Our sites include garages, plant rooms and server halls, where staff walk inspection rounds day and night.
We want an indoor patrol inspection robot that drives these rounds, stops at stored points and takes visible and thermal pictures.

1. Volume: 120 robots a year.
2. Size: at most 900 mm long, 650 mm wide and 1,150 mm high, with its moving parts in any position. Mass: at most 80 kg.
3. Aisles: it turns round in an aisle 1,400 mm wide, and moves sideways up to a cabinet without turning.
4. Floors: 1.2 m/s on the level, ramps of 15 %, and door sills of 10 mm.
5. Endurance: 8 hours of patrol on one charge, and a full recharge within 4 hours.
6. Docks: ours have two sprung contacts, one above the other, 182 and 222 mm above the floor. They stand 50 mm out from the dock and supply 29.2 V at up to 20 A. The robot must charge when it stops 40 mm to either side.
7. Pictures: 1920 x 1080 visible and at least 160 x 120 thermal, from at least 750 mm above the floor. The view covers the full circle, and from 20° below level to 80° above. Any new target is reached within 5 s. The aim holds when power is cut.
8. People: it slows near people and obstacles. A touch at either end stops all powered motion, with no more than 400 N. A person standing beside it can stop it by hand. It warns by light and sound.
9. Power loss: it stands still on the ramp. One person can free it and push it away, also when it has run flat.
10. Surroundings: 0 to 40 °C, dust everywhere, and drips on the cameras' housing.
11. Service: the battery is changed with the robot on its wheels. The camera unit can come off and go back without new calibration.
12. Reporting: over site Wi-Fi, with 4G in reserve.

**Design reasoning**

## Ramps, sills and going sideways

I size the running gear at the 80 kg limit, or 785 N. A 15 % ramp takes 116 N, and rolling at 2 % another 16 N. At a wheel radius of 85 mm that is 132 × 0.085 = 11.2 N m, or 2.8 N m for each of four wheels. A 10 mm sill is harder: the lever is √(85² − 75²) = 40 mm, so a wheel carrying 196 N needs 7.8 N m.

Two driven wheels with castors can't go sideways. Wheels with rollers on their rims can, but then a small roller, not the wheel, meets the sill. I choose four steered wheels, each with a 170 mm hub motor of 5 N m rated and 12 N m peak. At 150 rpm it gives 1.33 m/s.

Each steering axis passes through the middle of its tyre, so driving forces don't turn it. The worst scrub comes when two diagonal wheels carry everything: 392 N × 0.8 × 15 mm = 4.7 N m. A 2.7 N m gear motor through 17:68 teeth gives 10.8 N m, or about 10 N m after losses. The steering shaft runs in two taper roller bearings, back to back.

The hub carrier slides on two 12 mm hardened rods. In a side slip the same wheel puts 314 N on the floor, 196 mm below the yoke. With the load's 41 mm offset that makes 78 N m on two rods, or 245 MPa at their tapped ends. Two springs a wheel are fitted 13 mm short of their free length, at about 5.3 N/mm each. They carry 56 kg above the wheels. A robot of 60 kg puts only about 47 kg on them, and so rests on its rebound stops, 1 mm higher.

## A battery between swinging tyres

I budget 140 W: about 65 W for computer, sensors and contactors, 40 W for rolling, and the rest for steering, head, lights and losses. Eight hours take 1,120 Wh. The last tenth of the pack is reserved for releasing the brakes, so a 45 Ah pack of 25.6 V is too small. A 50 Ah lithium iron phosphate pack holds 1,280 Wh and weighs 11 kg. Lead-acid at 35 Wh/kg would weigh 37 kg, and lift a 60 kg robot to 86 kg.

The pack is 160 mm wide and stands low on cross ties, between the posts on the rails. With 2 mm of play and 19 mm steel tube, the rails' outer faces stand 101 mm from the middle. The steered tyres come in to about 106 mm, so a 25 mm tube would touch them. Rails, posts and cross tubes are welded in a jig to a 2.66 mm steel deck, which takes the four wheel modules on M8 bolts.

## Cameras that never unwind

A cable loop would limit the head to one turn. Going the long way round, 340° at 60°/s, takes 5.7 s, which is too slow. A slip ring lets the head pan without end, so the farthest target is 180° away, or 3 s.

Each axis has a stepper and a single-start worm on a 42-tooth bronze wheel. Spur gears would need a brake to hold the aim; the worm's lead angle of 4.4° holds it by friction. The stepper's 0.26 N m × 42 × 0.4 gives about 4.4 N m at standstill, and I rate the axis at 2.5 N m. Tilting needs about 0.6 N m, for 2 kg with its centre some 30 mm off the axis. Panning 4 kg needs less.

The cameras sit in two pods on the ends of one tilt shaft. The thermal one looks through germanium, since glass stops its wavelengths.

The mast is aluminium tube, 63.5 mm with a 3.2 mm wall. A push of 100 N at the tilt axis bends it 0.45 mm; a 38 mm tube would bend 2.3 mm. The deck's own flexing comes on top, and is to be tested. Two dowels under the head keep its calibration.

## Seeing people, and touching them gently

A 16-line lidar stands on the deck ahead of the mast, which leaves it a shadow of about 25° to the rear. Two ultrasonic sensors and a rangefinder cover that. A small scanner under each flank sweeps 48 mm above the floor for sideways moves and turns on the spot, which run at 0.15 m/s at most, and only with 0.15 m clear around them.

Within 0.6 m of an obstacle the robot slows from 1.33 to 0.15 m/s. That is 1.46 m/s², or 116 N; down the ramp it makes 232 N, or 4.9 N m a wheel. At 0.25 m/s a touch would carry ½ × 80 × 0.25² = 2.5 J. Over 10 mm of the 18 mm rubber switch edge this averages 250 N. If the rubber stiffens evenly, the peak is twice that, 500 N, and it falls in step with the speed. Both slow speeds are therefore 0.15 m/s: 0.9 J and a peak of 300 N on the level.

Either edge, or either stop button on the column, opens two contactors in series. They feed all ten drives, and the wheels' spring brakes close.

## Forming shells for 120 a year

Moulds for injection would serve too few shells. The large panels are vacuum formed in ABS and routed; column cover, cap and small lugs are printed. Plastic around the column's top also lets the aerials work inside it. Sheet parts are laser-cut and bent, and bearing parts turned or milled. The pods are cut from one extrusion: 240 lengths of 133 mm need 32 m a year.

## Leads through turning joints

Each hub motor's 7 and 5 mm leads go up the hollow steering shaft, through a 13 mm liner. They hang free above it, so that steering twists a long length. Head power and Ethernet rise inside the mast to a plug under the head. The control box lets its leads out through rubber combs at its corners.

## Building it, and getting back in

The welded frame takes four wheel modules built on the bench, then switchgear, control box and mast. Cheeks, top shell and side panels follow, then lidar, column and head. The rear bumper and panel come next, then the battery, and last the front bumper and panel.

In service one screw frees a side panel, and behind it a door opens on the control box. Four screws free the front panel, and eight more the battery.

## Check against the brief

1. Volume: met, though the pods' extrusion may have to be bought for several years at once.
2. Length: met, 800 mm. Width: met, 496 mm over the body and 552 mm at the most while the wheels steer. Height: met, 1,026 mm at the worst tilt. Mass: to be tested; I expect 60 kg, and it may grow toward 70 kg.
3. Aisle: met. The robot sweeps a 935 mm circle, and needs 1,235 mm with its clear margin. Sideways travel: met, to within the 0.15 m that the flank scanners keep clear.
4. Speed: met, 1.33 m/s, but only where nothing stands within 0.6 m, so not in a 1,400 mm aisle. Is 0.15 m/s enough for the rounds there? Ramp: met, 2.8 of 5 N m. Sill: met on torque, 7.8 of 12 N m; grip is to be tested.
5. Endurance: 1,152 Wh / 140 W = 8.2 h, with little in hand; to be tested. A pack that has lost 3 % of its capacity falls short of 8 h, so the pack must grow or the draw shrink. Recharge: 50 Ah at 19 A takes 2.6 h plus the taper; to be tested.
6. Dock: met. The strips are at 182 and 222 mm and reach 59 mm to either side. They lie 30 mm behind the bumper's face, within the contacts' 50 mm.
7. Pictures: met, 1920 x 1080 and 256 x 192. Lens height: met, 867 mm at the lowest tilt. Range: met, full circle and −25° to +90°. New target: met, 3 s plus ramps. Aim without power: held by friction; to be tested under vibration.
8. Slowing near people: to be tested, once the distance lost to the sensors' delay is worked out. Touch force on the switch edges: a peak of 300 N by the sum, at 0.15 m/s on the level; to be tested. Down the ramp the robot's weight pulls on with 100 N until the brakes grip, which makes up to 100 + √(100² + 300²) = 416 N: missed, so it must go at 0.14 m/s at most there. The motors' push until the edge cuts them comes on top, and has still to be worked out. Stop at a touch: met on the switch edges, missed on the rest of both ends. Hand stop: met, buttons 742 mm up. Warning: met, with six light strips and a loudspeaker; the sixth strip is in the front panel, since none of the other five faces forward.
9. Ramp hold: to be tested; each brake must hold 2.5 N m. Pushing: met by a key switch and a held button, as long as the wheels stand parallel and the reserved tenth of the pack remains; missed if power goes during a turn on the spot, which leaves the wheels askew. Skidding them at 45° takes 785 × 0.8 × 0.71 = 446 N, too much for one person, so the key must also feed the steering and its control from that reserve, to set them parallel first, and the edges and stop buttons must still cut that feed; to be tested. Freed on the ramp, the robot pulls downhill with 116 − 16 = 100 N, so the key opens the brakes only while a hand also holds the brake button on the column's left face, 752 mm up; the key itself, about 370 mm up, is too low to hold while pushing.
10. Heat, dust and drips: to be tested. The head has gaskets and shaft seals, and the control box a filtered fan.
11. Battery: met, twelve screws with the robot on its wheels. Camera unit: met, its dowels allow about 0.02° of turn.
12. Wi-Fi and 4G: fitted; range to be tested.

Weaknesses stay open. The switch edges cover only 78 to 103 mm above the floor and 452 mm of the width, and the flanks have none, so overhanging things and side contact depend on the sensors. Someone could be squeezed there, so each end needs a sprung cover over its full width and height, and each flank a switch edge that stands out past the steered tyres, all opening the same contactors. They must leave sonars, vents and charging strips free and keep to the brief's size and aisle; their force is to be tested. The model that follows has neither these covers and flank edges nor the key's feed to the steering. Their springs, mountings and circuits have still to be worked out, and all must be in it before release. The rods' offset also makes the suspension stick: at 196 N a wheel, friction in the bushes is about 35 N. How evenly the wheels then share an uneven floor must be worked out before release.

design.py (build123d, millimetres) builds the pieces and their assembly, and ends with product, the parts list, where each made piece names the folder of its shop programs. Its other words: bodies: what moves as one, the first standing still; joins: how the copies of a body hold; joints: a tree, each at 0 in the pose drawn; stops: copies that meet at the end of a range; couples: gears, screws, belts and cables; rolls: how it runs on the floor; springs: their two ends; cables: drawn only; order: each copy with the way it comes from, and how far; show: about six seconds of the product at work; along: threaded on before the wire is fixed; yearly: how many are made in a year; spec: the ratings, loads, sizes and flows of such a product; drives: what moves each axis; tools: tool points with their payload. Part 1 of 6:

FILE: design.py
import functools
import math

from build123d import *

# Indoor patrol robot. +x is forward; the end with the column and the charging strips is the rear.

PITCH = {2: 0.4, 3: 0.5, 4: 0.7, 5: 0.8, 6: 1, 8: 1.25}  # coarse threads
CLEAR = {2: 2.4, 3: 3.4, 4: 4.5, 5: 5.5, 6: 6.6, 8: 9}  # clearance holes
LEAD, SEAT_FIT = 0.5, 0.01  # lead-in chamfer; a bearing's seat is so much tight

# Running gear
HALF_BASE, HALF_TRACK, TYRE_D, TYRE_W, RIM_D = 190, 190, 170, 46, 130
AXLE_Z = TYRE_D / 2
DROOP, BUMP, STEER_RANGE, STEER_STOP = 1, 19, 90, 95  # the springs are preloaded to the weight, for a steady lidar

# Frame
TUBE, TUBE_WALL, TUBE_R = 19.05, 1.5, 2
RAIL_Y, RAIL_TOP, RAIL_REAR, RAIL_FRONT = 91.5, 69, -367, 337
RAIL_PLUG_HEAD, RAIL_PLUG_L, RAIL_PLUG_RIBS = 3, 11, (2, 5, 8)  # plugs cover the rails' sawn ends, under the bumpers' arms
DECK_TOP, DECK_T, DECK_REAR, DECK_FRONT, DECK_HALF = 262, 2.66, -345, 283, 229
DECK_Z = DECK_TOP - DECK_T
HOOP_XS, CROSS_HALF = (-252, -128, 128, 252), 215
POST_LENGTH, TIE_LENGTH = DECK_Z - TUBE - RAIL_TOP, 2 * RAIL_Y - TUBE
TIES = [*((x, RAIL_TOP - TUBE / 2) for x in (-285, -90, 70, 225)), (HOOP_XS[1], 150)]  # the last one stops the battery
SILL_X, SILL_LENGTH = 12, 108
RIVET_NUT = {5: (7, 10, 1, 12), 6: (9, 13, 1.5, 14)}  # hole, head, head's height, length under the head
WELD_NUT = {4: (9, 3.5, 6, 0.65), 5: (10, 4, 7, 0.7), 8: (14, 6.5, 10.5, 0.9)}  # DIN 929: across flats, height, hole for its pilot collar, collar's height
BELLY_T, BELLY_XS, BELLY_SLOT, BELLY_SLOTS = 1.52, (-268, -20, 248), (130, 6), range(-240, -110, 14)
BELLY_TOP = RAIL_TOP - TUBE - RIVET_NUT[5][2]
CLAMP_T, CLAMP_Z, CLAMP_H, CLAMP_PITCH, CLAMP_LIP = 1.9, 150, 90, 56, 16
CLAMP_X = HOOP_XS[3] + TUBE / 2 + RIVET_NUT[5][2]
PAD_L, PAD_W, PAD_T, PAD_SQUEEZE = 150, 70, 5, 1.5  # foam between the clamp and the battery
BATTERY_REAR, BATTERY_W, BATTERY_H, BATTERY_PLUG_Z = HOOP_XS[1] + TUBE / 2, 160, 170, 215

# Bumpers: the bar's outer face is the origin, and its arms run toward +x
# The robot slows to 0.15 m/s within 0.6 m of what its lidar, sonars or flank scanners see, so that a switch edge takes a touch with under 400 N
BUMPER_REAR, BUMPER_FRONT, BUMPER_HALF, BUMPER_T, BUMPER_H, BUMPER_R = -397, 367, 222, 3.04, 32, 3.2
BUMPER_Z, BUMPER_BOLTS, BUMPER_REACH = RAIL_TOP + RIVET_NUT[6][2], (48, 72), 100
BUMPER_FLANGE, BUMPER_ARM = 24, (RAIL_Y - 20, 150, 134)  # an arm's inner edge, and its outer edge at the flange and at its end
EDGE_H, EDGE_T = 25, 18
EDGE_Z = BUMPER_Z + BUMPER_H - EDGE_H / 2

# Flank scanners: one hangs beside each sill and sweeps 48 above the floor, under the side panel and between the steered tyres
# The robot crabs and spins at 0.15 m/s at most, and only while both answer and see nothing within 0.15 m of the way that it sweeps
SCANNER_D, SCANNER_W, SCANNER_FLANGE, SCANNER_DROP, SCANNER_SCREWS = 36, 44, 8, 25, [(-17.5, -17.5), (17.5, 17.5)]
SCANNER_Y, SCANNER_Z, SCANNER_PLATE = 193, 66, (56, 48)
SCANNER_X = SILL_X - (TUBE + SCANNER_PLATE[0]) / 2

# Wheel module: the steering axis is z, +y is inboard
AXLE_D, AXLE_FLAT, AXLE_END, AXLE_BOOT = 16, 7, 64, (14, 4)
MOTOR_LEADS, TIE_AT, TIE_HOLE = ((7, -2.5), (5, 3.5)), (11, 46), 4  # diameter and x of the power and the sensor lead; the cable tie that holds them under the yoke
TIED_RISE, TIE_STRAP, TIE_SQUEEZE = 1, 1, 0.3  # the leads' middle over the yoke's underside; the tie's thickness, and how far it sinks into their sheaths
LOOP_CORNERS = (98, 73)  # y of the lower and the upper corner of the leads' loop, which is tied off at 150 from the axle
ROD_X, ROD_Y, ROD_D, ROD_Z, ROD_TOP, ROD_THREAD = 25, 41, 12, 51, 208, 16
CARRIER_Z, CARRIER_H, CARRIER_L, CARRIER_W = 62, 60, 78, 26
BUSH_D, BUSH_L, BUSH_FLANGE_D, BUSH_FLANGE = 18, 20, 24, 3
TIE_BAR_Z, TIE_BAR_T, TIE_BAR_W, REBOUND_T = 45, 10, 22, 3
YOKE_Z, YOKE_T, YOKE_R, YOKE_LOBE, YOKE_PCD, YOKE_PILOT, YOKE_SLOT = 196, 18, 30, 13, 44, 20, (14, 12)
SPRING_Z = CARRIER_Z + CARRIER_H + BUSH_FLANGE
SPRING_D, SPRING_WIRE, SPRING_COILS, SPRING_FITTED, SPRING_FREE = 23, 2.5, 8.5, YOKE_Z - SPRING_Z, 84
FLANGE_Z, FLANGE_T, FLANGE_D = YOKE_Z + YOKE_T, 8, 56
STEER_BEARING, STEER_SEAL = (25, 47, 15), (35, 52, 7)  # taper roller bearings 32005, back to back and greased; shaft seal
STEER_SPACER, SEAT_SHOULDER, CUP_FIT = (30, 5), 41, 0.04  # the cups are so much tight in the aluminium; the spacer between the cones is faced to suit, for 0.02 of preload with the lock nut at 40 N m
SEAT_Z, SEAT_TOP, SEAT_D, SEAT_PCD, SEAT_THREAD = 223, 266, 66, 57, 13
UPPER_BEARING_Z = SEAT_TOP - STEER_BEARING[2]
SPACER_Z = UPPER_BEARING_Z - STEER_SPACER[1]
LOWER_BEARING_Z = SPACER_Z - STEER_BEARING[2]
BASE_T, BASE_BORE, BASE_BOX = 14, 42, (-52, 69, -39, 67)
BASE_TOP = DECK_TOP + BASE_T
MODULE_BOLTS = [(x, y) for x in (-42, 42) for y in (-28, 52)]  # four M8
STEER_MODULE, STEER_TEETH, PINION_TEETH, STEER_BACKLASH = 1, 68, 17, 0.06
GEAR_Z, GEAR_W, GEAR_HUB, GEAR_HOLE = 277, 10, 35, 10
STEER_CENTRES = STEER_MODULE * (STEER_TEETH + PINION_TEETH) / 2
ENCODER_ANGLE = 90 - 14 * 360 / STEER_TEETH  # fourteen teeth from the motor
MOTOR_AT = (0, STEER_CENTRES)
ENCODER_AT = (STEER_CENTRES * math.cos(math.radians(ENCODER_ANGLE)), STEER_CENTRES * math.sin(math.radians(ENCODER_ANGLE)))
PINION_W, PINION_L, PINION_HUB, PINION_BORE, PINION_SCREW_Z = 11, 18.5, 14.4, 8, 14.8
KEY_W, KEY_H, KEY_L, KEY_Z, KEY_SUNK, KEYWAY_TO = 8, 5, 18, 275, 3.1, 14.5  # DIN 6885-3 A 8 x 5 x 18
SHAFT_TOP, SHAFT_BORE, SHAFT_RELIEF, SHAFT_PITCH = 295.5, 15, (22.8, 284.5, 287), 1.5
TAB_WASHER_T, TAB_SLOT = 1.25, (6, 2.3)  # MB5; width and depth of the slot for its inner tab
COVER_H, COVER_ROOF, COVER_CABLE, GEAR_ROOM, NUT_ROOM = 24, 4, 17, (73, 12), (44, 21.5)
COVER_TOP = BASE_TOP + COVER_H
COVER_SCREWS, COVER_DOWELS = [(29, 38), (-42.5, 8)], [(-29, 34), (63.5, 8)]
COVER_LOBES = [(0, 0, 39), (*COVER_DOWELS[1], 5.5), (*ENCODER_AT, 22), (*MOTOR_AT, 24), (*COVER_DOWELS[0], 6), (*COVER_SCREWS[1], 6.5)]
COVER_ROOMS = [(*MOTOR_AT, 21), (*ENCODER_AT, 19)]
COVER_PASS_AT, COVER_PASS_D = (0, NUT_ROOM[0] / 2), 22  # it opens the nut's room into the motor pinion's, so that the wall between them ends square
GEAR_MOTOR_PILOT, GEAR_MOTOR_PCD, GEAR_MOTOR_L, ENCODER_PILOT, ENCODER_PCD, ENCODER_L = 25, 32, 131, 20, 28, 36
PIN_D, PIN_L, PIN_TIGHT, PIN_SLIP = 4, 12, 3.98, 4.03
STOP_PIN_D, STOP_PIN_L, STOP_PIN_TIGHT, STOP_PLAY = 6, 16, 5.98, 1
STEER_GROOVE, STEER_GROOVE_DEPTH = (27, 90 - STEER_STOP, 90 + STEER_STOP, STOP_PIN_D + STOP_PLAY), 18  # radius, from, to, width; its ends are the hard stops

# Formed shells
WALL, DRAFT, LID_DRAFT = 3, 3, 2
LID_REAR, LID_FRONT, LID_HALF, LID_FOOT, LID_CORNER, LID_EDGE = -362, 304, 217.5, 307, 24, 11
ARCH_X, ARCH_TOP, ARCH_R, CROWN_R = -70, 492, 1240, 1900
LID_LIP_REAR, LID_LIP_FRONT, LID_SKIRT_REAR = 422, 402, -333.5
LID_TRIM = [(-196, LID_FOOT - 8), (-150, 345), (-66, 409, 40), (110, 419, 400), (275, LID_LIP_FRONT)]  # the skirt's edge, rear to front
LID_SCREWS = [(-300, 325), (-220, 325)]  # behind the side panels
HUMP_X, HUMP_L, HUMP_W, HUMP_TOP, HUMP_LEAN = 105, 166, 140, 503, 42
GRIP_X, GRIP_Y, GRIP_L, GRIP_W, GRIP_DEPTH = -292, 170, 74, 42, 6
SIDE_RIM, SIDE_OUT, CREASE_Z, SIDE_LEAN, SIDE_EDGE = 218, 248, 216, 5.4, 6
ARCH_Z, ARCH_NOTCH = 188, (114, 16.5)  # the arch's return is cut back, so that the steered and sprung tyre keeps 10 mm of room
SIDE_OUTLINE = [(-357, 334, 12), (-215, 331, 50), (-72, 408, 40), (298, 331, 12), (321, 214, 60), (317, 100, 14), (286, 100, 14), (263, ARCH_Z, 22), (116, ARCH_Z, 22),
                (84, 56, 14), (-70, 56, 14), (-110, ARCH_Z, 22), (-272, ARCH_Z, 22), (-306, 68, 14), (-356, 68, 22), (-382, 170, 90), (-376, 247, 120)]
END_LEAN, END_FOOT, END_HALF, END_KNEE = 15, 82, 217, 332
END_SLOPE = math.tan(math.radians(END_LEAN))
REAR_RIM, REAR_FACE, REAR_FLAT, REAR_BROW, REAR_EDGE = -334, -384, (165, 247), 8, 11
FRONT_RIM, FRONT_FACE, FRONT_FLAT, FRONT_EDGE = 286, 326, (140, 222), 8
SONAR_Y, SONAR_D, SONAR_REAR_Z, SONAR_FRONT_Z = 161, 18.5, 220, 180
RANGER_Z, RANGER_HOLE, RANGER_SEAT = 312, 24, (34, 20)  # its seat holds it level in the sloping panel
STRIP_L, STRIP_W, STRIP_T, STRIP_PROUD, STRIP_Z, STRIP_PITCH, STRIP_SCREWS, STRIP_THREAD = 120, 14, 9.5, 1.5, 202, 40, 90, 6.2
BLOCK_L, BLOCK_W, BLOCK_T, TERMINAL_WINDOW = 140, 64, 10, (26, 12)
TERMINAL_T, TERMINAL_REACH, TERMINAL_H = 0.8, 8, 12  # ring terminal, bent at a right angle
FLAP_Z, FLAP_L, FLAP_W, FLAP_GAP, SERVICE_DEPTH = 372, 124, 38, 0.8, 22
SERVICE_XS, SERVICE_HOLE, FLAP_MAGNETS = (-39, -13, 13, 39), 16, (-55, 55)  # key switch, power button, charging socket, Ethernet
DEPTH_L, DEPTH_W, FRONT_VENTS, VENT_L, VENT_W = 90, 25, range(262, 311, 12), 150, 5
LIGHT_L, LIGHT_W, LIGHT_Z, LIGHT_XS, TAIL_Z = 110, 10, 231, (-188, 215), 436
FRONT_LIGHT_Z = 243  # on the front panel's slope, between depth camera and vents
LENS_L, LENS_W, LENS_T, LENS_RISE, LENS_SCREWS, LENS_POCKET = 132, 20, 7, 4, 121, (112, 15, 3)
CHEEK_T, CHEEK_Z, CHEEK_TOP, CHEEK_REAR, CHEEK_LEGS, CHEEK_LEG_W, CHEEK_FOOT_Y = 1.9, 308, 424, -322, (-276, -110, 100, 270), 20, 200
CHEEK_HATCH = (382, (-72, 395), 364)  # between its middle legs the cheek is open, behind the side panel, to reach the control box's door: rear height, peak, front height
CHEEK_Y = LID_HALF - WALL + (LID_FOOT - DECK_TOP) * math.tan(math.radians(LID_DRAFT))  # its outer face, at the deck
LUG_H, LUG_W, LUG_FOOT, SILL_LUG_L, END_LUG_L, END_LUG_Y, LUG_SLOT = 16, 16, (7, 40), 35, (54, 40), 165, 9
FOOT_Y, FOOT_L, FOOT_RISE, FOOT_Z = 122, 39, 22, BUMPER_Z + BUMPER_T
STUD_XS, STUD_Z, STUD_BALL, STUD_PAD = (CHEEK_LEGS[0], CHEEK_LEGS[1], CHEEK_LEGS[3]), 287, 9.4, (40, 24, 4)  # each side panel snaps into three grommets, and has one screw at the sill
GROMMET, GROMMET_FLANGE = (12, 8), (16, 2)  # hole and bore; the flanges' diameter and thickness
INSERT_L, GLUE, PANEL_HOLE = 8, 0.1, 6  # the front panel's screws have room, under large washers

# Column
COLUMN_X, COLUMN_FOOT, COLUMN_TOP = -229, (455, 168, 132), (690, 140, 108)
COLUMN_REAR_R, COLUMN_FRONT_R, COLUMN_SCREWS = 36, 28, [(-50, 0), (50, 0), (0, -45), (0, 45)]
CAP_W, CAP_R, CAP_TOP, CAP_CHAMFER, CAP_LID_T, CAP_BOSS_R = 190, 30, 777, 18, 6, 48
STOP_Z, STOP_YS, SPEAKER_AT, SPEAKER_D, GUSSET_PITCH, GUSSET_L = 742, (32, 0), (-32, 740), 50, 44, 68  # stop buttons on the cap's front and left face
BRAKE_AT = (53, 752)  # x and z of the brake button, on the cap's left face
COLLAR_PLAY, COLLAR_WINDOW, LID_SPIGOT, SPIGOT_PLAY, WEB_HOLE, WEB_LEAD_Y = 0.3, 28, 4, 0.6, 8, 58  # the cap's collar bears on the mast; the lid's spigot has room for the scatter of two painted prints
SMA_D, SMA_R, SMA_ZS, SMA_L, COAX_PASS_R, UNIT_PLUG = 6.35, 70, (739, 757), (6, 11), 85, (10, 8, 8)  # the aerials' leads part at two sockets in a web; buttons and loudspeaker have plugs
AERIAL, AERIAL_Z = (100, 20, 1), 745  # inside the cap's right and rear wall, clear of the metal
MAST_D, MAST_WALL, MAST_FOOT, MAST_FOOT_T, MAST_BOLTS, MAST_PORTS, MAST_PORT_D = 63.5, 3.175, 125, 9.53, 100, (440, 735), 22
PLUG_H, PLUG_SPIGOT, PLUG_PCD, CABLE_HOLE, MAST_TIE_Z = 14, 6, 45, 30, 380
MAST_PASS = 74  # shell and column go down over the mast, whose top weld is dressed flush
PLUG_DOWELS, HEAD_DOWELS = [(0, -PLUG_PCD / 2), (0, PLUG_PCD / 2)], [(0, -51), (0, 51)]  # so that the head keeps its calibration when it has been off
PLATE_W, PLATE_T, HEAD_BOLTS = 122, 12, 96
CONNECTOR, CONNECTOR_SCREWS = (24, 12, 14), [(-19, 0), (19, 0)]  # the head's plug and socket

# Lidar
LIDAR_X, LIDAR_Z, LIDAR_D, LIDAR_H, LIDAR_CAP_D, LIDAR_CAP_H, LIDAR_PCD = 96, 540, 96, 72, 90, 19, 70
PEDESTAL_D, PEDESTAL_FLANGE, PEDESTAL_FLANGE_T, PEDESTAL_BORE, PEDESTAL_ROOF, PEDESTAL_HOLE = 100, 126, 4, 92, 6, 24
PEDESTAL_DOWELS, PEDESTAL_DOWEL_DEPTH = [(-40, -28), (40, 28)], 3  # through the shell into the stand, so that the lidar keeps its calibration
PEDESTAL_SLOT_END = math.hypot(*PEDESTAL_DOWELS[1]) + PIN_SLIP / 2 + 0.5  # the first dowel places the pedestal; the second only clocks it, in a radial slot that is open to the bore
PEDESTAL_SLOT_ANGLE = math.degrees(math.atan2(PEDESTAL_DOWELS[1][1], PEDESTAL_DOWELS[1][0]))
HOOD_D, HOOD_H, HOOD_BORE = 140, 16, LIDAR_CAP_D + 0.4
HOOD_SCREW_Z = 4.5  # a set screw at the front holds it, so that it comes off to reach the pedestal's screws
STAND_D, STAND_WALL, STAND_FLANGE, STAND_T, STAND_SCREWS, STAND_BOLTS, STAND_PORT = 38.1, 3.175, 96, 6.35, 80, (28, 72), (310, 16)

# Head: the pan axis is z
HEAD_BASE_Z, HEAD_BASE_W, HEAD_BASE_H, HEAD_EAR_H, HEAD_EAR_R, HEAD_ROOM, HEAD_ROOF = CAP_TOP + PLATE_T, 118, 38, 14, 13, 84, 12
PORT_L, PORT_W, PORT_Z, PORT_DEPTH = 44, 12, 20, 4
TILT_Z, TILT_DOWN, TILT_UP, TILT_OVERRUN = 907, 25, 90, 3
TILT_GROOVE, TILT_GROOVE_DEPTH = (36, -90 - TILT_UP - TILT_OVERRUN, TILT_DOWN - 90 + TILT_OVERRUN, PIN_D + STOP_PLAY), 2.5  # in each pod; its ends are the hard stops
HOUSING_W, HOUSING_H, HOUSING_WALL, HOUSING_R, HOUSING_REAR, HOUSING_FRONT, HEAD_COVER_T = 114.3, 120.65, 6.35, 7, -48, 72, 2.28
HOUSING_SCREWS = [(y, z) for y in (-53.8, 53.8) for z in (-46, 46)]
HOUSING_Z, HOUSING_SIDE = TILT_Z - HOUSING_H / 2, HOUSING_W / 2 - HOUSING_WALL
FLOOR_Z = HOUSING_Z + HOUSING_WALL
VENT_Z, VENT_D, COVER_SLOT, COVER_SLOTS = -6, 12.2, (24, 5), [(-26, -28), (-26, -43)]  # two service slots in the rear cover, shut by rubber plugs
COVER_GASKET, POD_GASKET = (1.5, 1, 9), (1, 0.8, 5)  # free and fitted thickness, width
HEAD_BEARING, HEAD_SHOULDER, HEAD_BORE, HEAD_FLAT, SPIGOT_D = (20, 32, 7), 23.5, 12.5, 9, 36  # 6804
PAN_SEAL, TILT_SEAL, SEAL_ROOM, SPACER_H = (22, 35, 5), (20, 30, 5), 0.3, 7  # shaft seals
NECK_Z, NECK_D, NECK_PCD, NECK_SUNK, NECK_LIP, NECK_CLIP, NECK_ACCESS = 828, 84, 56, 4.2, (28, 1.5), (33.7, 1.3), 9.5
WHEEL_RISE = 5  # each worm wheel's foot stands so far off the housing's wall
PAN_WHEEL_Z = FLOOR_Z + WHEEL_RISE
PAN_BEARING_Z = PAN_WHEEL_Z - 2 * HEAD_BEARING[2] - SPACER_H
PAN_FLANGE_D, PAN_FLANGE_T, PAN_PCD, PAN_FLANGE_TOP = 46, 6, 37, HEAD_BASE_Z + HEAD_BASE_H
SLIP_PCD, SLIP_HOLE, SLIP_L = 18, 26, 30
TILT_CAP_D, TILT_CAP_T, TILT_CAP_PCD, TILT_SLOT = 58, 3.5, 48, (26, 8)
TILT_SEAT, TILT_SEAT_SUNK, TILT_FLOAT = TILT_CAP_D + 1, 0.5, 0.3  # both caps lie on milled seats, and the right bearing floats
TILT_SEAT_Y, TILT_WHEEL_Y = HOUSING_W / 2 - TILT_SEAT_SUNK, HOUSING_SIDE - WHEEL_RISE
TILT_BEARING_Y = TILT_WHEEL_Y + TILT_FLOAT
WORM_MODULE, WORM_TEETH, WORM_PD = 1, 42, 13  # hardened worms in throated bronze wheels, packed with grease: two teeth bear on lines 4 long, with 240 MPa at 2.5 N m and 300 at 4
WORM_HELIX = math.degrees(math.asin(WORM_MODULE / WORM_PD))
WORM_LEAD = math.pi * WORM_MODULE / math.cos(math.radians(WORM_HELIX))
WORM_CENTRES = (WORM_PD + WORM_TEETH * WORM_LEAD / math.pi) / 2
WORM_Z, WORM_HALF, WORM_NECK, WORM_TIP, WORM_BACKLASH = 23, 8, (10.2, 12), 0.665, 0.05  # its necks: diameter, and where they end
WORM_OD, WORM_ROOT, WORM_FLANK = WORM_PD + 2 * WORM_MODULE, WORM_PD - 2.5 * WORM_MODULE, math.tan(math.radians(20))
WHEEL_W, WHEEL_D, WHEEL_HUB, WHEEL_SCREW_Z, WHEEL_RELIEF = 8, 45.6, 30, 7, 0.1  # the teeth are eased at both ends, where the grease goes in
WHEEL_H = WORM_Z - WHEEL_RISE + WHEEL_W / 2
PAN_TOP, CLIP_GROOVE = PAN_WHEEL_Z + WHEEL_H + 3, (19, 1.3)
FAR_BEARING, NEAR_BEARING, FAR_X, NEAR_X, MOTOR_X = (7, 19, 6), (5, 16, 5), -24, 15.5, 37.5  # 607 and 625
NEAR_SHOULDER_X, WORM_SHOULDERS = NEAR_X + NEAR_BEARING[2], (9, 7.5)  # the 625 lies on a shoulder of the bracket, so that the motor takes no thrust
ADJUSTER_D, ADJUSTER_PITCH, ADJUSTER_L, ADJUSTER_NOSE, ADJUSTER_PINS = 20, 1, 6, (15.5, 18.4, 1.5), (3, 10)  # it presses on the 607's outer ring, and is set to 0.1 N m with threadlocker: no end play, 30 N of preload
COUPLING_D, COUPLING_L, COUPLING_HUB, COUPLING_X, COUPLING_ROOM, SHAFT_FLAT = 12, 14.2, 5, 21, 13.5, 2  # Oldham coupling between motor and worm
COUPLING_SCREWS, WORM_END = (COUPLING_X + COUPLING_HUB / 2, COUPLING_X + COUPLING_L - COUPLING_HUB / 2), COUPLING_X + COUPLING_HUB - 0.2
FAR_CHEEK, MOTOR_CHEEK, BRACKET_WEB, NOSE_RELIEF = (FAR_X - ADJUSTER_L, -17.5, 24), (28.5, MOTOR_X, 42), 4, 2  # from, to, width
BRACKET_SCREWS, BRACKET_HOLE = [(-22.25, 0), (26.5, 6), (33, -9)], 5  # the bracket slides 0.5 either way in its holes, to set the mesh
NEMA, NEMA_PILOT, HALL = 31, (22, 2), (10, 8, 10)
POD_Y, POD_W, POD_H, POD_R, POD_WALL, POD_INNER, POD_REAR, POD_FRONT = 99, 76, 108, 12, 2.5, 4, -47, 86
POD_PORTS, POD_BAND, POD_RIB, POD_CAP_T, POD_THREAD = [(y, z) for y in (-31, 31) for z in (-47, 47)], (16, 0.8), 5, 3.04, 9
POD_IN = POD_Y - POD_W / 2
HUB_D, HUB_T, HUB_SPIGOT, HUB_PCD = 44, 12, 26, 34
TILT_HALF = POD_IN + POD_INNER + HUB_T
BEZEL_T, WINDOW_D, WINDOW_T, APERTURE = 8, 48, 2, 42
SLED_T, SLED_L, SLED_W, SLED_DROP, SLED_LEG, SLED_SCREWS, CAMERA_SCREWS = 1.9, 62, 40, 24, 20, 24, (-50, -24)
SHIELD_T, SHIELD_GAP, SHIELD_REAR, SHIELD_FRONT, SHIELD_HEM, SHIELD_SCREWS, SHIELD_SCREW_Z = 1.52, 2, -52, 104, 8, (-8, 62), 27

# Electrics
PCB_T, STANDOFF_L = 1.6, 8
BIG_BOARD, BIG_BOARD_HOLES, HEAD_BOARD, HEAD_BOARD_HOLES, LIGHT_BOARD = (160, 100), (150, 90), (84, 64), (76, 56), (130, 18)
HEAD_BOARD_Z, BOARD_MIDDLE, LIGHT_PLUG, PLUG_U, PLUG_ROWS = 20, 62, 48, 58, [9 * k - 40.5 for k in range(10)]
HEAD_PLUGS = {"slip ring": (0, -24), "pan motor": (30, -10), "tilt motor": (30, 6), "pan switch": (-26, -24), "tilt switch": (-26, 23), "zoom camera": (-10, 22), "thermal camera": (10, 22)}
BOX_X, BOX_L, BOX_W, BOX_H, BOX_T, BOX_LIP, MOUNT_H = -55, 190, 190, 130, 1.52, 16, 15
BOX_Z = DECK_TOP + MOUNT_H
BOX_MOUNTS = [(x, y) for x in (-55, 0, 55) for y in (-82, 82)]
BOX_SCREWS = [(x, y) for x in (-85, 85) for y in (-60, 60)]
BOX_VENTS, BOX_VENT_L = (-60, -50, -40, 40, 50, 60), 120
COMPUTER_X, ROUTER_X, UNIT_SCREWS, COMPUTER_SIZE, ROUTER_SIZE, CAMERA_LENGTHS = -12, 22, (-45, 45), (40, 124, 108), (22, 112, 100), (52, 44)
BOX_SIDE, BOX_WINDOW, DOOR, DOOR_Z, DOOR_SCREWS = BOX_W / 2 + 2 + BOX_T, (154, 98), (182, 112), 67, [(-84, 0), (84, 0)]  # behind each side panel a door opens on all the plugs of that side
LANE, COMB_T, COMB_FROM, COMB_NOTCH, COMB_LAP, COMB_SLIT = 90, 5, 68, (81.5, 110), 4, 0.6  # the harness leaves by a rubber comb at each corner; the tray's notch keeps the metal 3 mm and more from it
COMB_HOLES = [*[3.5] * 9, *[4.6] * 3, 3.5, 3.5, 2.6]  # from the bottom up; each is a little smaller than its lead, and grips it
COMB_ZS = [DOOR_Z + 7 * (k - len(COMB_HOLES) // 2) for k in range(len(COMB_HOLES))]
FAN_W, FAN_HOLES, FAN_BORE, FAN_H, FILTER_H = 80, 71.5, 76, 25, 5  # on the left door; it blows filtered air in, which leaves through the floor
CLIP_T, CLIP_W, CLIP_LEG, CLIP_DS = 1.2, 10, 8, (12, 8)  # P-clips for seven leads and for two or three
CLIP_POST, CLIP_POST_FLATS, CLIP_POST_THREAD = 40, 7, 10
TRUNK_XS, CROSS_CLIP, BOX_CLIPS = (-205, 105), (146, 56), [(-55, 48), (55, 48)]  # clips behind and ahead of the box; screws of those for the leads that cross the deck and the box
AERIAL_SOCKET_Z = 90
DRIVER_Y, DRIVER_HOLES = 145, (132, 56)
FUSE_AT, BUS_AT, CONTACTOR_AT, RELAY_AT, FOOT_PITCH = (195, -30), (195, 12), (195, -82), (195, 66), 64
FUSE_BLOCKS, FUSE_BLOCK = [(271, -100), (271, 100)], (52, 22, 36)  # drive and standby fuses, right behind the front panel
FIRST_CONTACTOR_AT, CHOPPER_AT, PRECHARGE_AT = (97, -150), (97, 150), (112, -64)
REAR_SOCKETS, REAR_SOCKET, REAR_PLUG = [(-275, -102), (-275, 102)], (52, 24, 24), (48, 18, 22)  # all of the rear panel's leads part here
DECK_WINDOWS = [(BOX_X, 0, 124, 130), (-315, 0, 36, 200), (FUSE_AT[0], -8, 46, 184),
                *(window for s in (-1, 1) for window in ((0, s * DRIVER_Y, 108, 62), (-95, s * 143, 34, 86), (-15, s * DECK_HALF, 158, 68)))]  # x, y, length, width
DECK_GROMMETS = [(x, s * LANE) for x in (-226, 68) for s in (-1, 1)]


def outline(points):
    """A sketch through corners (u, v) or (u, v, radius)."""
    turn = sum(a[0] * b[1] - a[1] * b[0] for a, b in zip(points, points[1:] + points[:1]))
    with BuildSketch() as sketch:
        Polygon(*[p[:2] for p in points][::1 if turn > 0 else -1], align=None)
        for u, v, *radius in points:
            if radius:
                fillet(sketch.vertices().sort_by_distance((u, v, 0))[0], radius[0])
    return sketch.sketch


def turned(points):
    """The half section of a turned piece on the XZ plane, through corners (diameter, z) or (diameter, z, chamfer)."""
    corners, line = [Vector(p[0] / 2, p[1]) for p in points], []
    for k, (corner, point) in enumerate(zip(corners, points)):
        sides = (corners[k - 1], corners[(k + 1) % len(corners)])
        line += [corner + (side - corner).normalized() * point[2] for side in sides] if len(point) > 2 else [corner]
    return Plane.XZ * outline([(p.X, p.Y) for p in line])


def folded(points, thickness, radius):
    """The section of a bent sheet: one face runs through the points, and the metal lies to their left."""
    ways = [(Vector(*b) - Vector(*a)).normalized() for a, b in zip(points, points[1:])]
    near, far = [], []
    for point, a, b in zip(points, ways[:1] + ways, ways + ways[-1:]):
        across = Vector(*point) + Vector(-a.Y - b.Y, a.X + b.X) * (thickness / (1 + a.dot(b)))
        radii = [(), ()] if a is b else [(radius + thickness,), (radius,)][::1 if a.cross(b).Z > 0 else -1]
        near.append((*point, *radii[0]))
        far.append((across.X, across.Y, *radii[1]))
    return outline(near + far[::-1])


def lobed(circles):
    """The outline stretched round circles (x, y, radius), taken anticlockwise."""
    pairs = list(zip(circles, circles[1:] + circles[:1]))
    normals = [math.atan2(b[1] - a[1], b[0] - a[0]) - math.acos((a[2] - b[2]) / math.dist(a[:2], b[:2])) for a, b in pairs]
    on = lambda circle, angle: (circle[0] + circle[2] * math.cos(angle), circle[1] + circle[2] * math.sin(angle))
    with BuildSketch() as sketch:
        with BuildLine():
            for (a, b), normal, following in zip(pairs, normals, normals[1:] + normals[:1]):
                sweep = (following - normal) % math.tau
                Line(on(a, normal), on(b, normal))
                ThreePointArc(on(b, normal), on(b, normal + sweep / 2), on(b, normal + sweep))
        make_face()
    return sketch.sketch


def teeth(module, count, backlash):
    """The outline of a 20 degree involute gear, with a tooth on +x."""
    pitch = module * count / 2
    base, root, tip = pitch * math.cos(math.radians(20)), pitch - 1.25 * module, pitch + module
    involute = lambda r: math.tan(math.acos(min(base / r, 1))) - math.acos(min(base / r, 1))
    half = lambda r: (math.pi * module / 2 - backlash) / (2 * pitch) + involute(pitch) - involute(r)
    low = base if base > root + 0.2 * module else root
    at = lambda r, k, side: Vector(r, 0).rotate(Axis.Z, math.degrees(k * math.tau / count + side * half(r)))
    with BuildSketch() as sketch:
        edges = []
        for k in range(count):
            for side in (-1, 1):
                edges.append(Edge.make_three_point_arc(*(at(r, k, side) for r in (low, pitch, tip))))
                if low > root:
                    edges.append(Edge.make_line(at(root, k, side), at(low, k, side)))
            edges += [Edge.make_three_point_arc(*(at(tip, k, side) for side in (-1, 0, 1))), Edge.make_line(at(root, k, 1), at(root, k + 1, -1))]
        make_face(edges)
    return sketch.sketch


def arc_slot(radius, start, end, width):
    """A curved slot about the origin, whose round ends have their centres at those angles."""
    with BuildSketch() as sketch:
        with BuildLine():
            arc = CenterArc((0, 0), radius, start, end - start)
        SlotArc(arc, width)
    return sketch.sketch


def circle_of(diameter, count=4, start=45):
    return [(diameter / 2 * math.cos(a), diameter / 2 * math.sin(a)) for a in (math.radians(start + k * 360 / count) for k in range(count))]


def square_of(length, width=None):
    return [(x * length / 2, y * (width or length) / 2) for x in (-1, 1) for y in (-1, 1)]


def facing(point, way, along=None):
    """A place whose z points that way."""
    return Plane(point, along or ((0, 1, 0) if abs(way[0]) > 0.5 else (1, 0, 0)), way).location


def on_top(points, z):
    return [Pos(x, y, z) for x, y in points]


def beneath(points, z):
    return [facing((x, y, z), DOWN) for x, y in points]


def tapped(size, depth):
    """A blind tapped hole, with the tap drill running on past the thread."""
    Hole(size / 2, depth)
    Hole((size - PITCH[size]) / 2, depth + 2 * PITCH[size])


def reamed(diameter, depth):
    """A blind reamed hole, with the drill running on past it."""
    Hole(diameter / 2, depth)
    Hole(round(diameter - 0.2, 1) / 2, depth + LEAD)


def countersunk(size, depth):
    """A hole for an ISO 10642 screw."""
    Hole(CLEAR[size] / 2, depth)
    Cone(CLEAR[size] / 2, 1.12 * size, 1.12 * size - CLEAR[size] / 2, align=HANGING, mode=Mode.SUBTRACT)


UP, DOWN, AHEAD, BACK, LEFT, RIGHT = (0, 0, 1), (0, 0, -1), (1, 0, 0), (-1, 0, 0), (0, 1, 0), (0, -1, 0)
STANDING, HANGING = (Align.CENTER, Align.CENTER, Align.MIN), (Align.CENTER, Align.CENTER, Align.MAX)
SIDES = (-1, 1)  # right, left


def side_y(z, inset=0):
    """How far out the side panel's face lies at that height."""
    return SIDE_OUT - abs(z - CREASE_Z) * math.tan(math.radians(SIDE_LEAN)) - inset / math.cos(math.radians(SIDE_LEAN))


def end_x(face, flat, z, inset=0):
    """Where an end panel's face lies at that height, up to its knee."""
    past = max(z - flat[1], flat[0] - z, 0)
    return face - math.copysign(past * END_SLOPE + inset * math.hypot(1, END_SLOPE * bool(past)), face)


def leaning(way, angle):
    """A level direction, raised by the angle."""
    return (way[0] * math.cos(math.radians(angle)), way[1] * math.cos(math.radians(angle)), math.sin(math.radians(angle)))


def rear_brow_x(z):
    return end_x(REAR_FACE, REAR_FLAT, END_KNEE) + (z - END_KNEE) * math.tan(math.radians(REAR_BROW))


ENDS = [(REAR_FACE, REAR_FLAT, BACK), (FRONT_FACE, FRONT_FLAT, AHEAD)]
MODULES = [Location((x * HALF_BASE, y * HALF_TRACK, 0), (0, 0, 90 + 90 * y)) for x in (-1, 1) for y in SIDES]
BUMPERS = [Pos(BUMPER_REAR, 0, BUMPER_Z), Location((BUMPER_FRONT, 0, BUMPER_Z), (0, 0, 180))]
BUMPER_BOLT_XS = [*(BUMPER_REAR + x for x in BUMPER_BOLTS), *(BUMPER_FRONT - x for x in BUMPER_BOLTS)]
SILL_LUG_Y = side_y(RAIL_TOP + LUG_H / 2, WALL + GLUE) - SILL_LUG_L
END_GAPS = (WALL + GLUE, WALL)  # the rear panel's lugs are bonded to it in a fixture; the front panel is screwed to its own
END_LUG_XS = [end_x(face, flat, DECK_TOP + LUG_H / 2, gap) - way[0] * length for (face, flat, way), length, gap in zip(ENDS, END_LUG_L, END_GAPS)]
FOOT_XS = [end_x(face, flat, FOOT_Z + FOOT_RISE + LUG_H / 2, gap) - way[0] * FOOT_L for (face, flat, way), gap in zip(ENDS, END_GAPS)]
PANEL_SCREWS = [facing((end_x(FRONT_FACE, FRONT_FLAT, z, WALL), s * y, z), leaning(AHEAD, lean))
                for y, z, lean in ((END_LUG_Y, DECK_TOP + LUG_H / 2, END_LEAN), (FOOT_Y, FOOT_Z + FOOT_RISE + LUG_H / 2, -END_LEAN)) for s in SIDES]
STUD_Y = CHEEK_Y - (STUD_Z - DECK_TOP) * math.tan(math.radians(LID_DRAFT))
STUDS = {s: [facing((x, s * STUD_Y, STUD_Z), leaning((0, s), LID_DRAFT), (-s, 0, 0)) for x in STUD_XS] for s in SIDES}
FOOT_HOLES = (FOOT_XS[0] - BUMPER_REAR, BUMPER_FRONT - FOOT_XS[1])
MODULE_BOLT_POINTS = [tuple((module * Pos(*p)).position)[:2] for module in MODULES for p in MODULE_BOLTS]
MAST_BOLT_POINTS = [(COLUMN_X + x, y) for x, y in square_of(MAST_BOLTS)]
STAND_BOLT_POINTS = [(LIDAR_X + x, y) for x, y in square_of(*STAND_BOLTS)]
LUG_POINTS = [(x, s * END_LUG_Y) for x in END_LUG_XS for s in SIDES]
MOUNT_POINTS = [(BOX_X + x, y) for x, y in BOX_MOUNTS]
CHEEK_POINTS = [(x, s * CHEEK_FOOT_Y) for s in SIDES for x in CHEEK_LEGS]
DRIVER_POINTS = [(x, s * DRIVER_Y + y) for s in SIDES for x, y in square_of(*DRIVER_HOLES)]
SWITCHGEAR_POINTS = [*((x + s * FOOT_PITCH / 2, y) for x, y in (FUSE_AT, BUS_AT, CONTACTOR_AT, RELAY_AT, PRECHARGE_AT) for s in SIDES),
                     *((x, y + s * FOOT_PITCH / 2) for x, y in (*FUSE_BLOCKS, FIRST_CONTACTOR_AT, CHOPPER_AT, *REAR_SOCKETS) for s in SIDES)]
CLIP_POINTS = [*((x, s * (LANE + CLIP_DS[0] / 2 + CLIP_LEG)) for x in TRUNK_XS for s in SIDES), CROSS_CLIP]
FLAP = facing((rear_brow_x(FLAP_Z), 0, FLAP_Z), leaning(BACK, REAR_BROW))
RANGER = facing((end_x(REAR_FACE, REAR_FLAT, RANGER_Z - RANGER_HOLE / 2), 0, RANGER_Z), BACK)
STOP_FACES = [Rot(0, 0, 90 * k) * Pos(0, y, 0) for k, y in enumerate(STOP_YS)]
SKIRT_SCREWS = {s: [facing((x, s * (LID_HALF - (z - LID_FOOT) * math.tan(math.radians(LID_DRAFT))), z), leaning((0, s), LID_DRAFT)) for x, z in LID_SCREWS] for s in SIDES}


# ---- Shells

@functools.cache
def lid_body(inset, past=0):
    """The top shell as a solid, inset from its outside and drawn on past its foot."""
    arch, spread = Axis((ARCH_X, 0, ARCH_TOP - ARCH_R), LEFT), past * math.tan(math.radians(LID_DRAFT)) - inset
    with BuildSketch(Plane.YZ.offset(ARCH_X)) as crown:
        with Locations((0, ARCH_TOP - CROWN_R)):
            Circle(CROWN_R - inset)
        with Locations((0, ARCH_TOP - 100)):
            Rectangle(500, 400, mode=Mode.INTERSECT)
    grip_lean, grip_roll = math.asin((GRIP_X - ARCH_X) / ARCH_R), math.asin(GRIP_Y / CROWN_R)
    grip_z = ARCH_TOP - ARCH_R + (ARCH_R - CROWN_R * (1 - math.cos(grip_roll))) * math.cos(grip_lean)
    with BuildPart() as lid:
        with BuildSketch(Plane.XY.offset(LID_FOOT - past)):
            with Locations(((LID_REAR + LID_FRONT) / 2, 0)):
                RectangleRounded(LID_FRONT - LID_REAR + 2 * spread, 2 * (LID_HALF + spread), LID_CORNER + spread)
        extrude(amount=200 + past, taper=LID_DRAFT)
        revolve(crown.sketch.face().rotate(arch, -25), arch, 50, mode=Mode.INTERSECT)
        fillet(lid.faces().filter_by(lambda face: face.normal_at().Z > 0.8)[0].edges(), LID_EDGE - inset)
        flare = 60 * math.tan(math.radians(HUMP_LEAN)) - inset * math.tan(math.radians(45 - HUMP_LEAN / 2))
        with BuildSketch(Plane.XY.offset(HUMP_TOP - inset - 60)):
            with Locations((HUMP_X, 0)):
                RectangleRounded(HUMP_L + 2 * flare, HUMP_W + 2 * flare, 14 + flare)
        extrude(amount=60, taper=HUMP_LEAN)  # raised flat for the lidar
        fillet(lid.edges(Select.NEW), 8 + inset)
        fillet(lid.faces().sort_by(Axis.Z)[-1].edges(), 8 - inset)
        for side in SIDES:  # a shallow grip at each rear corner
            floor = Plane((GRIP_X, side * GRIP_Y, grip_z), (math.cos(grip_lean), 0, -math.sin(grip_lean)), (math.sin(grip_lean), side * math.sin(grip_roll), math.cos(grip_lean)))
            grow = inset * math.tan(math.radians(22.5)) - GRIP_DEPTH
            with BuildSketch(floor.offset(-GRIP_DEPTH - inset)):
                RectangleRounded(GRIP_L + 2 * grow, GRIP_W + 2 * grow, 14 + grow)
            extrude(amount=GRIP_DEPTH + 4, taper=-45, mode=Mode.SUBTRACT)
            fillet(lid.edges(Select.NEW), 6 - inset)
    return lid.part


def make_top_shell():
    with BuildPart() as shell:
        add(lid_body(0))
        add(lid_body(WALL, 1), mode=Mode.SUBTRACT)
        low = LID_TRIM[0][1]
        with BuildSketch(Plane.XZ):
            add(outline([(LID_REAR - 20, low), (LID_REAR - 20, LID_LIP_REAR), (LID_SKIRT_REAR, LID_LIP_REAR, 6), (LID_SKIRT_REAR, low)]))
            add(outline([*LID_TRIM, (LID_FRONT + 20, LID_LIP_FRONT), (LID_FRONT + 20, low)]))
        extrude(amount=250, both=True, mode=Mode.SUBTRACT)
        with BuildSketch(Plane.YZ.offset(LID_REAR)):
            with Locations((0, TAIL_Z)):
                SlotOverall(LIGHT_L + 1, LIGHT_W + 1)
        extrude(amount=12, mode=Mode.SUBTRACT)  # tail light
        with Locations((COLUMN_X, 0, HUMP_TOP)):
            Hole(MAST_PASS / 2, 50)
        with Locations((LIDAR_X, 0, HUMP_TOP)):
            Hole(PEDESTAL_HOLE / 2, 2 * WALL)
            with Locations(*square_of(STAND_SCREWS), *PEDESTAL_DOWELS):
                Hole(CLEAR[4] / 2, 2 * WALL)
        with Locations(*(place * Pos(0, 0, 1) for side in SIDES for place in SKIRT_SCREWS[side])):
            Hole(CLEAR[4] / 2, 2 * WALL)
    return shell.part


def pan_body(rim, corners, across, profile, edge, inset, past):
    """A formed panel as a solid: drafted walls stand on its rim, and its face follows a profile."""
    with BuildPart() as pan:
        with BuildSketch(rim.offset(-past)):
            add(outline(corners))
            if inset or past:
                offset(amount=past * math.tan(math.radians(DRAFT)) - inset)
        extrude(amount=56 + past, taper=DRAFT)
        with BuildSketch(across):
            add(outline(profile))
            if inset:
                offset(amount=-inset, kind=Kind.INTERSECTION)
        extrude(amount=500, both=True, mode=Mode.INTERSECT)
        front = [e for face in pan.faces() if face.normal_at().dot(rim.z_dir) > 0.5 for e in face.edges()]
        fillet([e for e in front if sum(e.is_same(other) for other in front) == 1], edge - inset)
    return pan.part


@functools.cache
def side_body(inset, past=0):
    profile = [(20 - SIDE_RIM, 30), (-side_y(30), 30), (-SIDE_OUT, CREASE_Z, 30), (-side_y(430), 430), (20 - SIDE_RIM, 430)]
    return pan_body(Plane.XZ.offset(SIDE_RIM), SIDE_OUTLINE, Plane.YZ, profile, SIDE_EDGE, inset, past)


def end_outline(top):
    narrow = END_HALF - (top - LID_FOOT) * math.tan(math.radians(LID_DRAFT))
    half = [(END_HALF, END_FOOT, 30), (END_HALF, LID_FOOT, 400), (narrow, top, 16)]
    return [*half, *((-y, z, r) for y, z, r in half[::-1])]


@functools.cache
def rear_body(inset, past=0):
    x = functools.partial(end_x, REAR_FACE, REAR_FLAT)
    profile = [(REAR_RIM + 20, 60), (x(60), 60), *((REAR_FACE, z, 50) for z in REAR_FLAT), (x(END_KNEE), END_KNEE, 120), (rear_brow_x(440), 440), (REAR_RIM + 20, 440)]
    return pan_body(Plane((REAR_RIM, 0, 0), RIGHT, BACK), end_outline(LID_LIP_REAR - 0.5), Plane.XZ, profile, REAR_EDGE, inset, past)


@functools.cache
def front_body(inset, past=0):
    x = functools.partial(end_x, FRONT_FACE, FRONT_FLAT)
    profile = [(FRONT_RIM - 20, 60), (x(60), 60), *((FRONT_FACE, z, 50) for z in FRONT_FLAT), (x(END_KNEE), END_KNEE, 120), (FRONT_RIM + 10, 420), (FRONT_RIM - 20, 420)]
    return pan_body(Plane.YZ.offset(FRONT_RIM), end_outline(LID_LIP_FRONT - 0.5), Plane.XZ, profile, FRONT_EDGE, inset, past)


def side_cutouts():
    with BuildSketch(Plane.XZ.offset(SIDE_OUT)) as slots:
        with Locations(*((x, LIGHT_Z) for x in LIGHT_XS)):
            SlotOverall(LIGHT_L + 1, LIGHT_W + 1)
    return slots.sketch


@functools.cache
def make_right_panel():
    with BuildPart() as panel:
        add(side_body(0))
        add(side_body(WALL, 1), mode=Mode.SUBTRACT)
        extrude(side_cutouts(), -10, mode=Mode.SUBTRACT)
        with Locations(*((s * HALF_BASE, -SIDE_RIM, ARCH_Z) for s in SIDES)):
            Box(ARCH_NOTCH[0], 2 * ARCH_NOTCH[1], 4 * WALL, mode=Mode.SUBTRACT)
    return panel.part


def make_left_panel():
    with BuildPart() as panel:
        add(make_right_panel())
        mirror(about=Plane.XZ, mode=Mode.REPLACE)
    return panel.part


def rear_cutouts():
    with BuildSketch(Plane.YZ.offset(REAR_FACE)) as openings:
        with Locations(*((s * SONAR_Y, SONAR_REAR_Z) for s in SIDES)):
            Circle(SONAR_D / 2)
        with Locations(*((0, STRIP_Z + s * STRIP_PITCH / 2) for s in SIDES)):
            RectangleRounded(STRIP_L + 1, STRIP_W + 1, 4)
        with Locations((0, RANGER_Z)):
            Circle(RANGER_HOLE / 2)
        with Locations((0, FLAP_Z)):
            RectangleRounded(FLAP_L + 2 * FLAP_GAP, FLAP_W + 2 * FLAP_GAP, 5)
    return openings.sketch


def make_rear_panel():
    with BuildPart() as panel:
        add(rear_body(0))
        add(rear_body(WALL, 1), mode=Mode.SUBTRACT)
        extrude(rear_cutouts(), 40, mode=Mode.SUBTRACT)
    return panel.part


def front_cutouts():
    with BuildSketch(Plane.YZ.offset(FRONT_FACE)) as openings:
        with Locations(*((s * SONAR_Y, SONAR_FRONT_Z) for s in SIDES)):
            Circle(SONAR_D / 2)
        with Locations((0, SONAR_FRONT_Z)):
            SlotOverall(DEPTH_L + 1, DEPTH_W + 1)
        with Locations(*((0, z) for z in FRONT_VENTS)):
            SlotOverall(VENT_L, VENT_W)
    return openings.sketch


def make_front_panel():
    with BuildPart() as panel:
        add(front_body(0))
        add(front_body(WALL, 1), mode=Mode.SUBTRACT)
        extrude(front_cutouts(), -35, mode=Mode.SUBTRACT)
        with BuildSketch(FRONT_LIGHT):
            SlotOverall(LIGHT_L + 1, LIGHT_W + 1)
        extrude(amount=2 * WALL, mode=Mode.SUBTRACT)  # front light
        with Locations(*PANEL_SCREWS):
            Hole(PANEL_HOLE / 2, 2 * WALL)
    return panel.part


@functools.cache
def make_right_cheek():
    """The black sheet between side panel and top shell; it also carries the shell's skirt and the side panel."""
    lean = math.tan(math.radians(LID_DRAFT))
    with BuildPart() as cheek:
        extrude(Plane.YZ * folded([(-CHEEK_Y + (CHEEK_TOP - DECK_TOP) * lean, CHEEK_TOP), (-CHEEK_Y, DECK_TOP), (9 - CHEEK_FOOT_Y, DECK_TOP)], CHEEK_T, 2), 400, both=True)
        legs = [corner for x in CHEEK_LEGS for corner in ((x - CHEEK_LEG_W / 2, CHEEK_Z), (x - CHEEK_LEG_W / 2, DECK_Z), (x + CHEEK_LEG_W / 2, DECK_Z), (x + CHEEK_LEG_W / 2, CHEEK_Z))]
        hatch = [(legs[7][0], CHEEK_HATCH[0], 8), (*CHEEK_HATCH[1], 30), (legs[8][0], CHEEK_HATCH[2], 8)]
        edge = [(CHEEK_REAR, CHEEK_Z), *legs[:7], *hatch, *legs[9:-1], (legs[-1][0], LID_LIP_FRONT + 8), (150, CHEEK_TOP - 1), (-80, CHEEK_TOP - 1), (-200, 332), (CHEEK_REAR, 332)]
        flank = Plane((0, -CHEEK_Y - DECK_TOP * lean, 0), AHEAD, leaning(RIGHT, LID_DRAFT))
        extrude(flank * outline(edge), 40, both=True, mode=Mode.INTERSECT)
        with Locations(*on_top(CHEEK_POINTS[:len(CHEEK_LEGS)], DECK_TOP + CHEEK_T)):
            Hole(CLEAR[4] / 2, CHEEK_T)
        with Locations(*SKIRT_SCREWS[-1]):
            Hole(2.7, 3 * WALL)  # clinch nuts M4
        with Locations(*STUDS[-1]):
            Hole(GROMMET[0] / 2, 2 * CHEEK_T)
    return cheek.part


def make_left_cheek():
    with BuildPart() as cheek:
        add(make_right_cheek())
        mirror(about=Plane.XZ, mode=Mode.REPLACE)
    return cheek.part

def lug(length, lean, rise=0, screwed=False):
    """A block between frame and panel: the panel lies toward +x from the insert that holds it to the frame."""
    neck, pad = LUG_W / 2, LUG_FOOT[1] / 2
    half = [(-8, neck, 3), (length - LUG_FOOT[0], neck, 3), (length - LUG_FOOT[0], pad), (length + 5, pad)]
    with BuildPart() as block:
        extrude(Plane.XY.offset(rise) * outline([*half, *((x, -y, *r) for x, y, *r in half[::-1])]), LUG_H)
        if rise:
            with BuildSketch():
                RectangleRounded(16, LUG_W, 3)
            extrude(amount=rise)
        with Locations(facing((length, 0, rise + LUG_H / 2), leaning(AHEAD, lean))):
            Box(2 * LUG_FOOT[1], 2 * LUG_H, 20, align=STANDING, mode=Mode.SUBTRACT)
            if screwed:
                Hole(2.5, INSERT_L + 2)
        with Locations(facing((0, 0, 0), DOWN)):
            Hole(2.5, INSERT_L + 2)
    return block.part


STUD_L = (side_y(STUD_Z, WALL + GLUE) - STUD_Y) * math.cos(math.radians(SIDE_LEAN)) / math.cos(math.radians(SIDE_LEAN - LID_DRAFT))
STUD_FOOT = Rot(SIDE_LEAN - LID_DRAFT, 0, 0) * Pos(0, 0, STUD_L)  # the cheek's outer face, seen from the lug's pad


def make_side_lug():
    """Its pad is bonded to the side panel at z = 0, in a fixture; its ball snaps through a grommet in the cheek."""
    shoulder, behind, neck = -GROMMET_FLANGE[1], CHEEK_T + GROMMET_FLANGE[1], GROMMET[1]
    with BuildPart() as block:
        with BuildSketch():
            RectangleRounded(*STUD_PAD[:2], 4)
        extrude(amount=STUD_PAD[2])
        with BuildPart(mode=Mode.PRIVATE) as stud:
            revolve(turned([(0, 2 - STUD_L), (GROMMET_FLANGE[0], 2 - STUD_L), (GROMMET_FLANGE[0], shoulder), (neck, shoulder), (neck, behind), (STUD_BALL, behind + 1), (STUD_BALL, behind + 2),
                            (neck - 3, behind + 6), (0, behind + 6)]), Axis.Z)
        add(STUD_FOOT * stud.part)
    return block.part


def make_sill_lug():
    return lug(SILL_LUG_L, -SIDE_LEAN)


def make_rear_lug():
    return lug(END_LUG_L[0], END_LEAN)


def make_front_lug():
    return lug(END_LUG_L[1], END_LEAN, screwed=True)


def make_end_foot():
    return lug(FOOT_L, -END_LEAN, FOOT_RISE, screwed=True)


def make_rangefinder_seat():
    """Its mouth is z = 0; its sloping shoulder is bonded behind the rear panel."""
    diameter, length = RANGER_SEAT
    behind = end_x(REAR_FACE, REAR_FLAT, RANGER_Z, WALL + GLUE) - RANGER.position.X
    with BuildPart() as seat:
        Cylinder(diameter / 2, length, align=HANGING)
        with Locations(Location((0, 0, -behind), (END_LEAN, 0, 0))):
            Box(2 * diameter, 2 * diameter, length, align=STANDING, mode=Mode.SUBTRACT)
        Cylinder(RANGER_HOLE / 2 - 0.2, length, align=HANGING)
        Hole(SONAR_D / 2, length)
    return seat.part


def make_lens():
    """Its flange lies behind the panel at z = 0, and its light board on the flange's back."""
    with BuildPart() as lens:
        with BuildSketch():
            RectangleRounded(LENS_L, LENS_W, 3)
        extrude(amount=-LENS_T)
        with BuildSketch():
            SlotOverall(LIGHT_L, LIGHT_W)
        extrude(amount=LENS_RISE)
        with BuildSketch(Plane.XY.offset(-LENS_T)):
            RectangleRounded(*LENS_POCKET[:2], 4)
        extrude(amount=LENS_POCKET[2], mode=Mode.SUBTRACT)
        with GridLocations(LENS_SCREWS, 0, 2, 1):
            Hole(1.5, LENS_T)
    return lens.part


STRIP_HOLES = [(k * STRIP_SCREWS / 2, 0) for k in (-1, 0, 1)]  # the middle one takes the terminal


def make_charging_strip():
    with BuildPart() as strip:
        with BuildSketch():
            RectangleRounded(STRIP_L, STRIP_W, 3.5)
        extrude(amount=STRIP_T)
        chamfer(strip.faces().sort_by(Axis.Z)[-1].edges(), 1)
        with Locations(*beneath(STRIP_HOLES, 0)):
            tapped(4, STRIP_THREAD)
    return strip.part


def make_charging_block():
    with BuildPart() as block:
        with BuildSketch():
            RectangleRounded(BLOCK_L, BLOCK_W, 5)
        extrude(amount=-BLOCK_T)
        with BuildSketch():
            with GridLocations(0, STRIP_PITCH, 1, 2):
                RectangleRounded(STRIP_L + 0.6, STRIP_W + 0.6, 3.5)
        extrude(amount=STRIP_PROUD + WALL - STRIP_T, mode=Mode.SUBTRACT)
        with GridLocations(STRIP_SCREWS, STRIP_PITCH, 2, 2):
            Hole(CLEAR[4] / 2, BLOCK_T)
        with BuildSketch():
            with GridLocations(0, STRIP_PITCH, 1, 2):
                SlotOverall(*TERMINAL_WINDOW)
        extrude(amount=-BLOCK_T, mode=Mode.SUBTRACT)  # the terminals lie on the brass itself
    return block.part


def make_service_box():
    with BuildPart() as box:
        with BuildSketch():
            RectangleRounded(FLAP_L + 16, FLAP_W + 14, 6)
        extrude(amount=-2)
        with BuildSketch(Plane.XY.offset(-2)):
            RectangleRounded(FLAP_L + 16, FLAP_W + 14, 6)
        with BuildSketch(Plane.XY.offset(-SERVICE_DEPTH)):
            RectangleRounded(FLAP_L - 14, FLAP_W + 2, 6)
        loft(ruled=True)
        with BuildSketch():
            RectangleRounded(FLAP_L - 26, FLAP_W - 4, 4)
        extrude(amount=WALL - SERVICE_DEPTH, mode=Mode.SUBTRACT)
        with Locations(*((x, 0) for x in SERVICE_XS)):
            Hole(SERVICE_HOLE / 2 + 0.2, SERVICE_DEPTH)
        with Locations(*((x, 0) for x in FLAP_MAGNETS)):
            Hole(3.1, 3)
    return box.part


def make_service_flap():
    with BuildPart() as flap:
        with BuildSketch():
            RectangleRounded(FLAP_L, FLAP_W, 4.5)
            with Locations((0, FLAP_W / 2)):
                SlotOverall(20, 6, mode=Mode.SUBTRACT)  # for a fingernail
        extrude(amount=WALL)
        with Locations(*beneath([(x, 0) for x in FLAP_MAGNETS], 0)):
            Hole(3.1, 2)
    return flap.part


def make_camera_holder():
    with BuildPart() as holder:
        with BuildSketch():
            RectangleRounded(DEPTH_L + 14, DEPTH_W + 12, 8)
        extrude(amount=-DEPTH_W)
        with BuildSketch():
            SlotOverall(DEPTH_L + 1, DEPTH_W + 1)
        extrude(amount=WALL - DEPTH_W, mode=Mode.SUBTRACT)
        with GridLocations(45, 0, 2, 1):
            Hole(CLEAR[3] / 2, DEPTH_W)
        Hole(7, DEPTH_W)
    return holder.part


# ---- Column and lidar, each about its own axis

def column_section(z, length, width, inset):
    half_l, half_w, rear, front = length / 2 - inset, width / 2 - inset, COLUMN_REAR_R - inset, COLUMN_FRONT_R - inset
    return Plane.XY.offset(z) * outline([(-half_l, -half_w, rear), (half_l, -half_w, front), (half_l, half_w, front), (-half_l, half_w, rear)])


def make_column_cover():
    top = COLUMN_TOP[0]
    with BuildPart() as cover:
        loft([column_section(*COLUMN_FOOT, 0), column_section(*COLUMN_TOP, 0)], ruled=True)
        loft([column_section(*COLUMN_FOOT, WALL), column_section(top - WALL, *COLUMN_TOP[1:], WALL)], ruled=True, mode=Mode.SUBTRACT)
        with Locations(*on_top(COLUMN_SCREWS, top)):
            Cylinder(4.5, 14, align=HANGING)
            Hole(1.4, 13)
        with Locations((0, 0, top)):
            Hole(MAST_PASS / 2, WALL)
        add(Pos(-COLUMN_X, 0, 0.3) * lid_body(0), mode=Mode.SUBTRACT)  # its foot follows the top shell
    return cover.part


CAP_POSTS = circle_of(2 * CAP_BOSS_R)  # front left, rear left, rear right, front right
SMA_PLACES = [Rot(0, 0, -45) * facing((SMA_R, -WALL / 2, z), LEFT) for z in SMA_ZS]
COAX_PASS = Rot(0, 0, -135) * facing((COAX_PASS_R, 0, SMA_ZS[0]), LEFT)
BRAKE_PLACE = facing((BRAKE_AT[0], CAP_W / 2, BRAKE_AT[1]), LEFT)
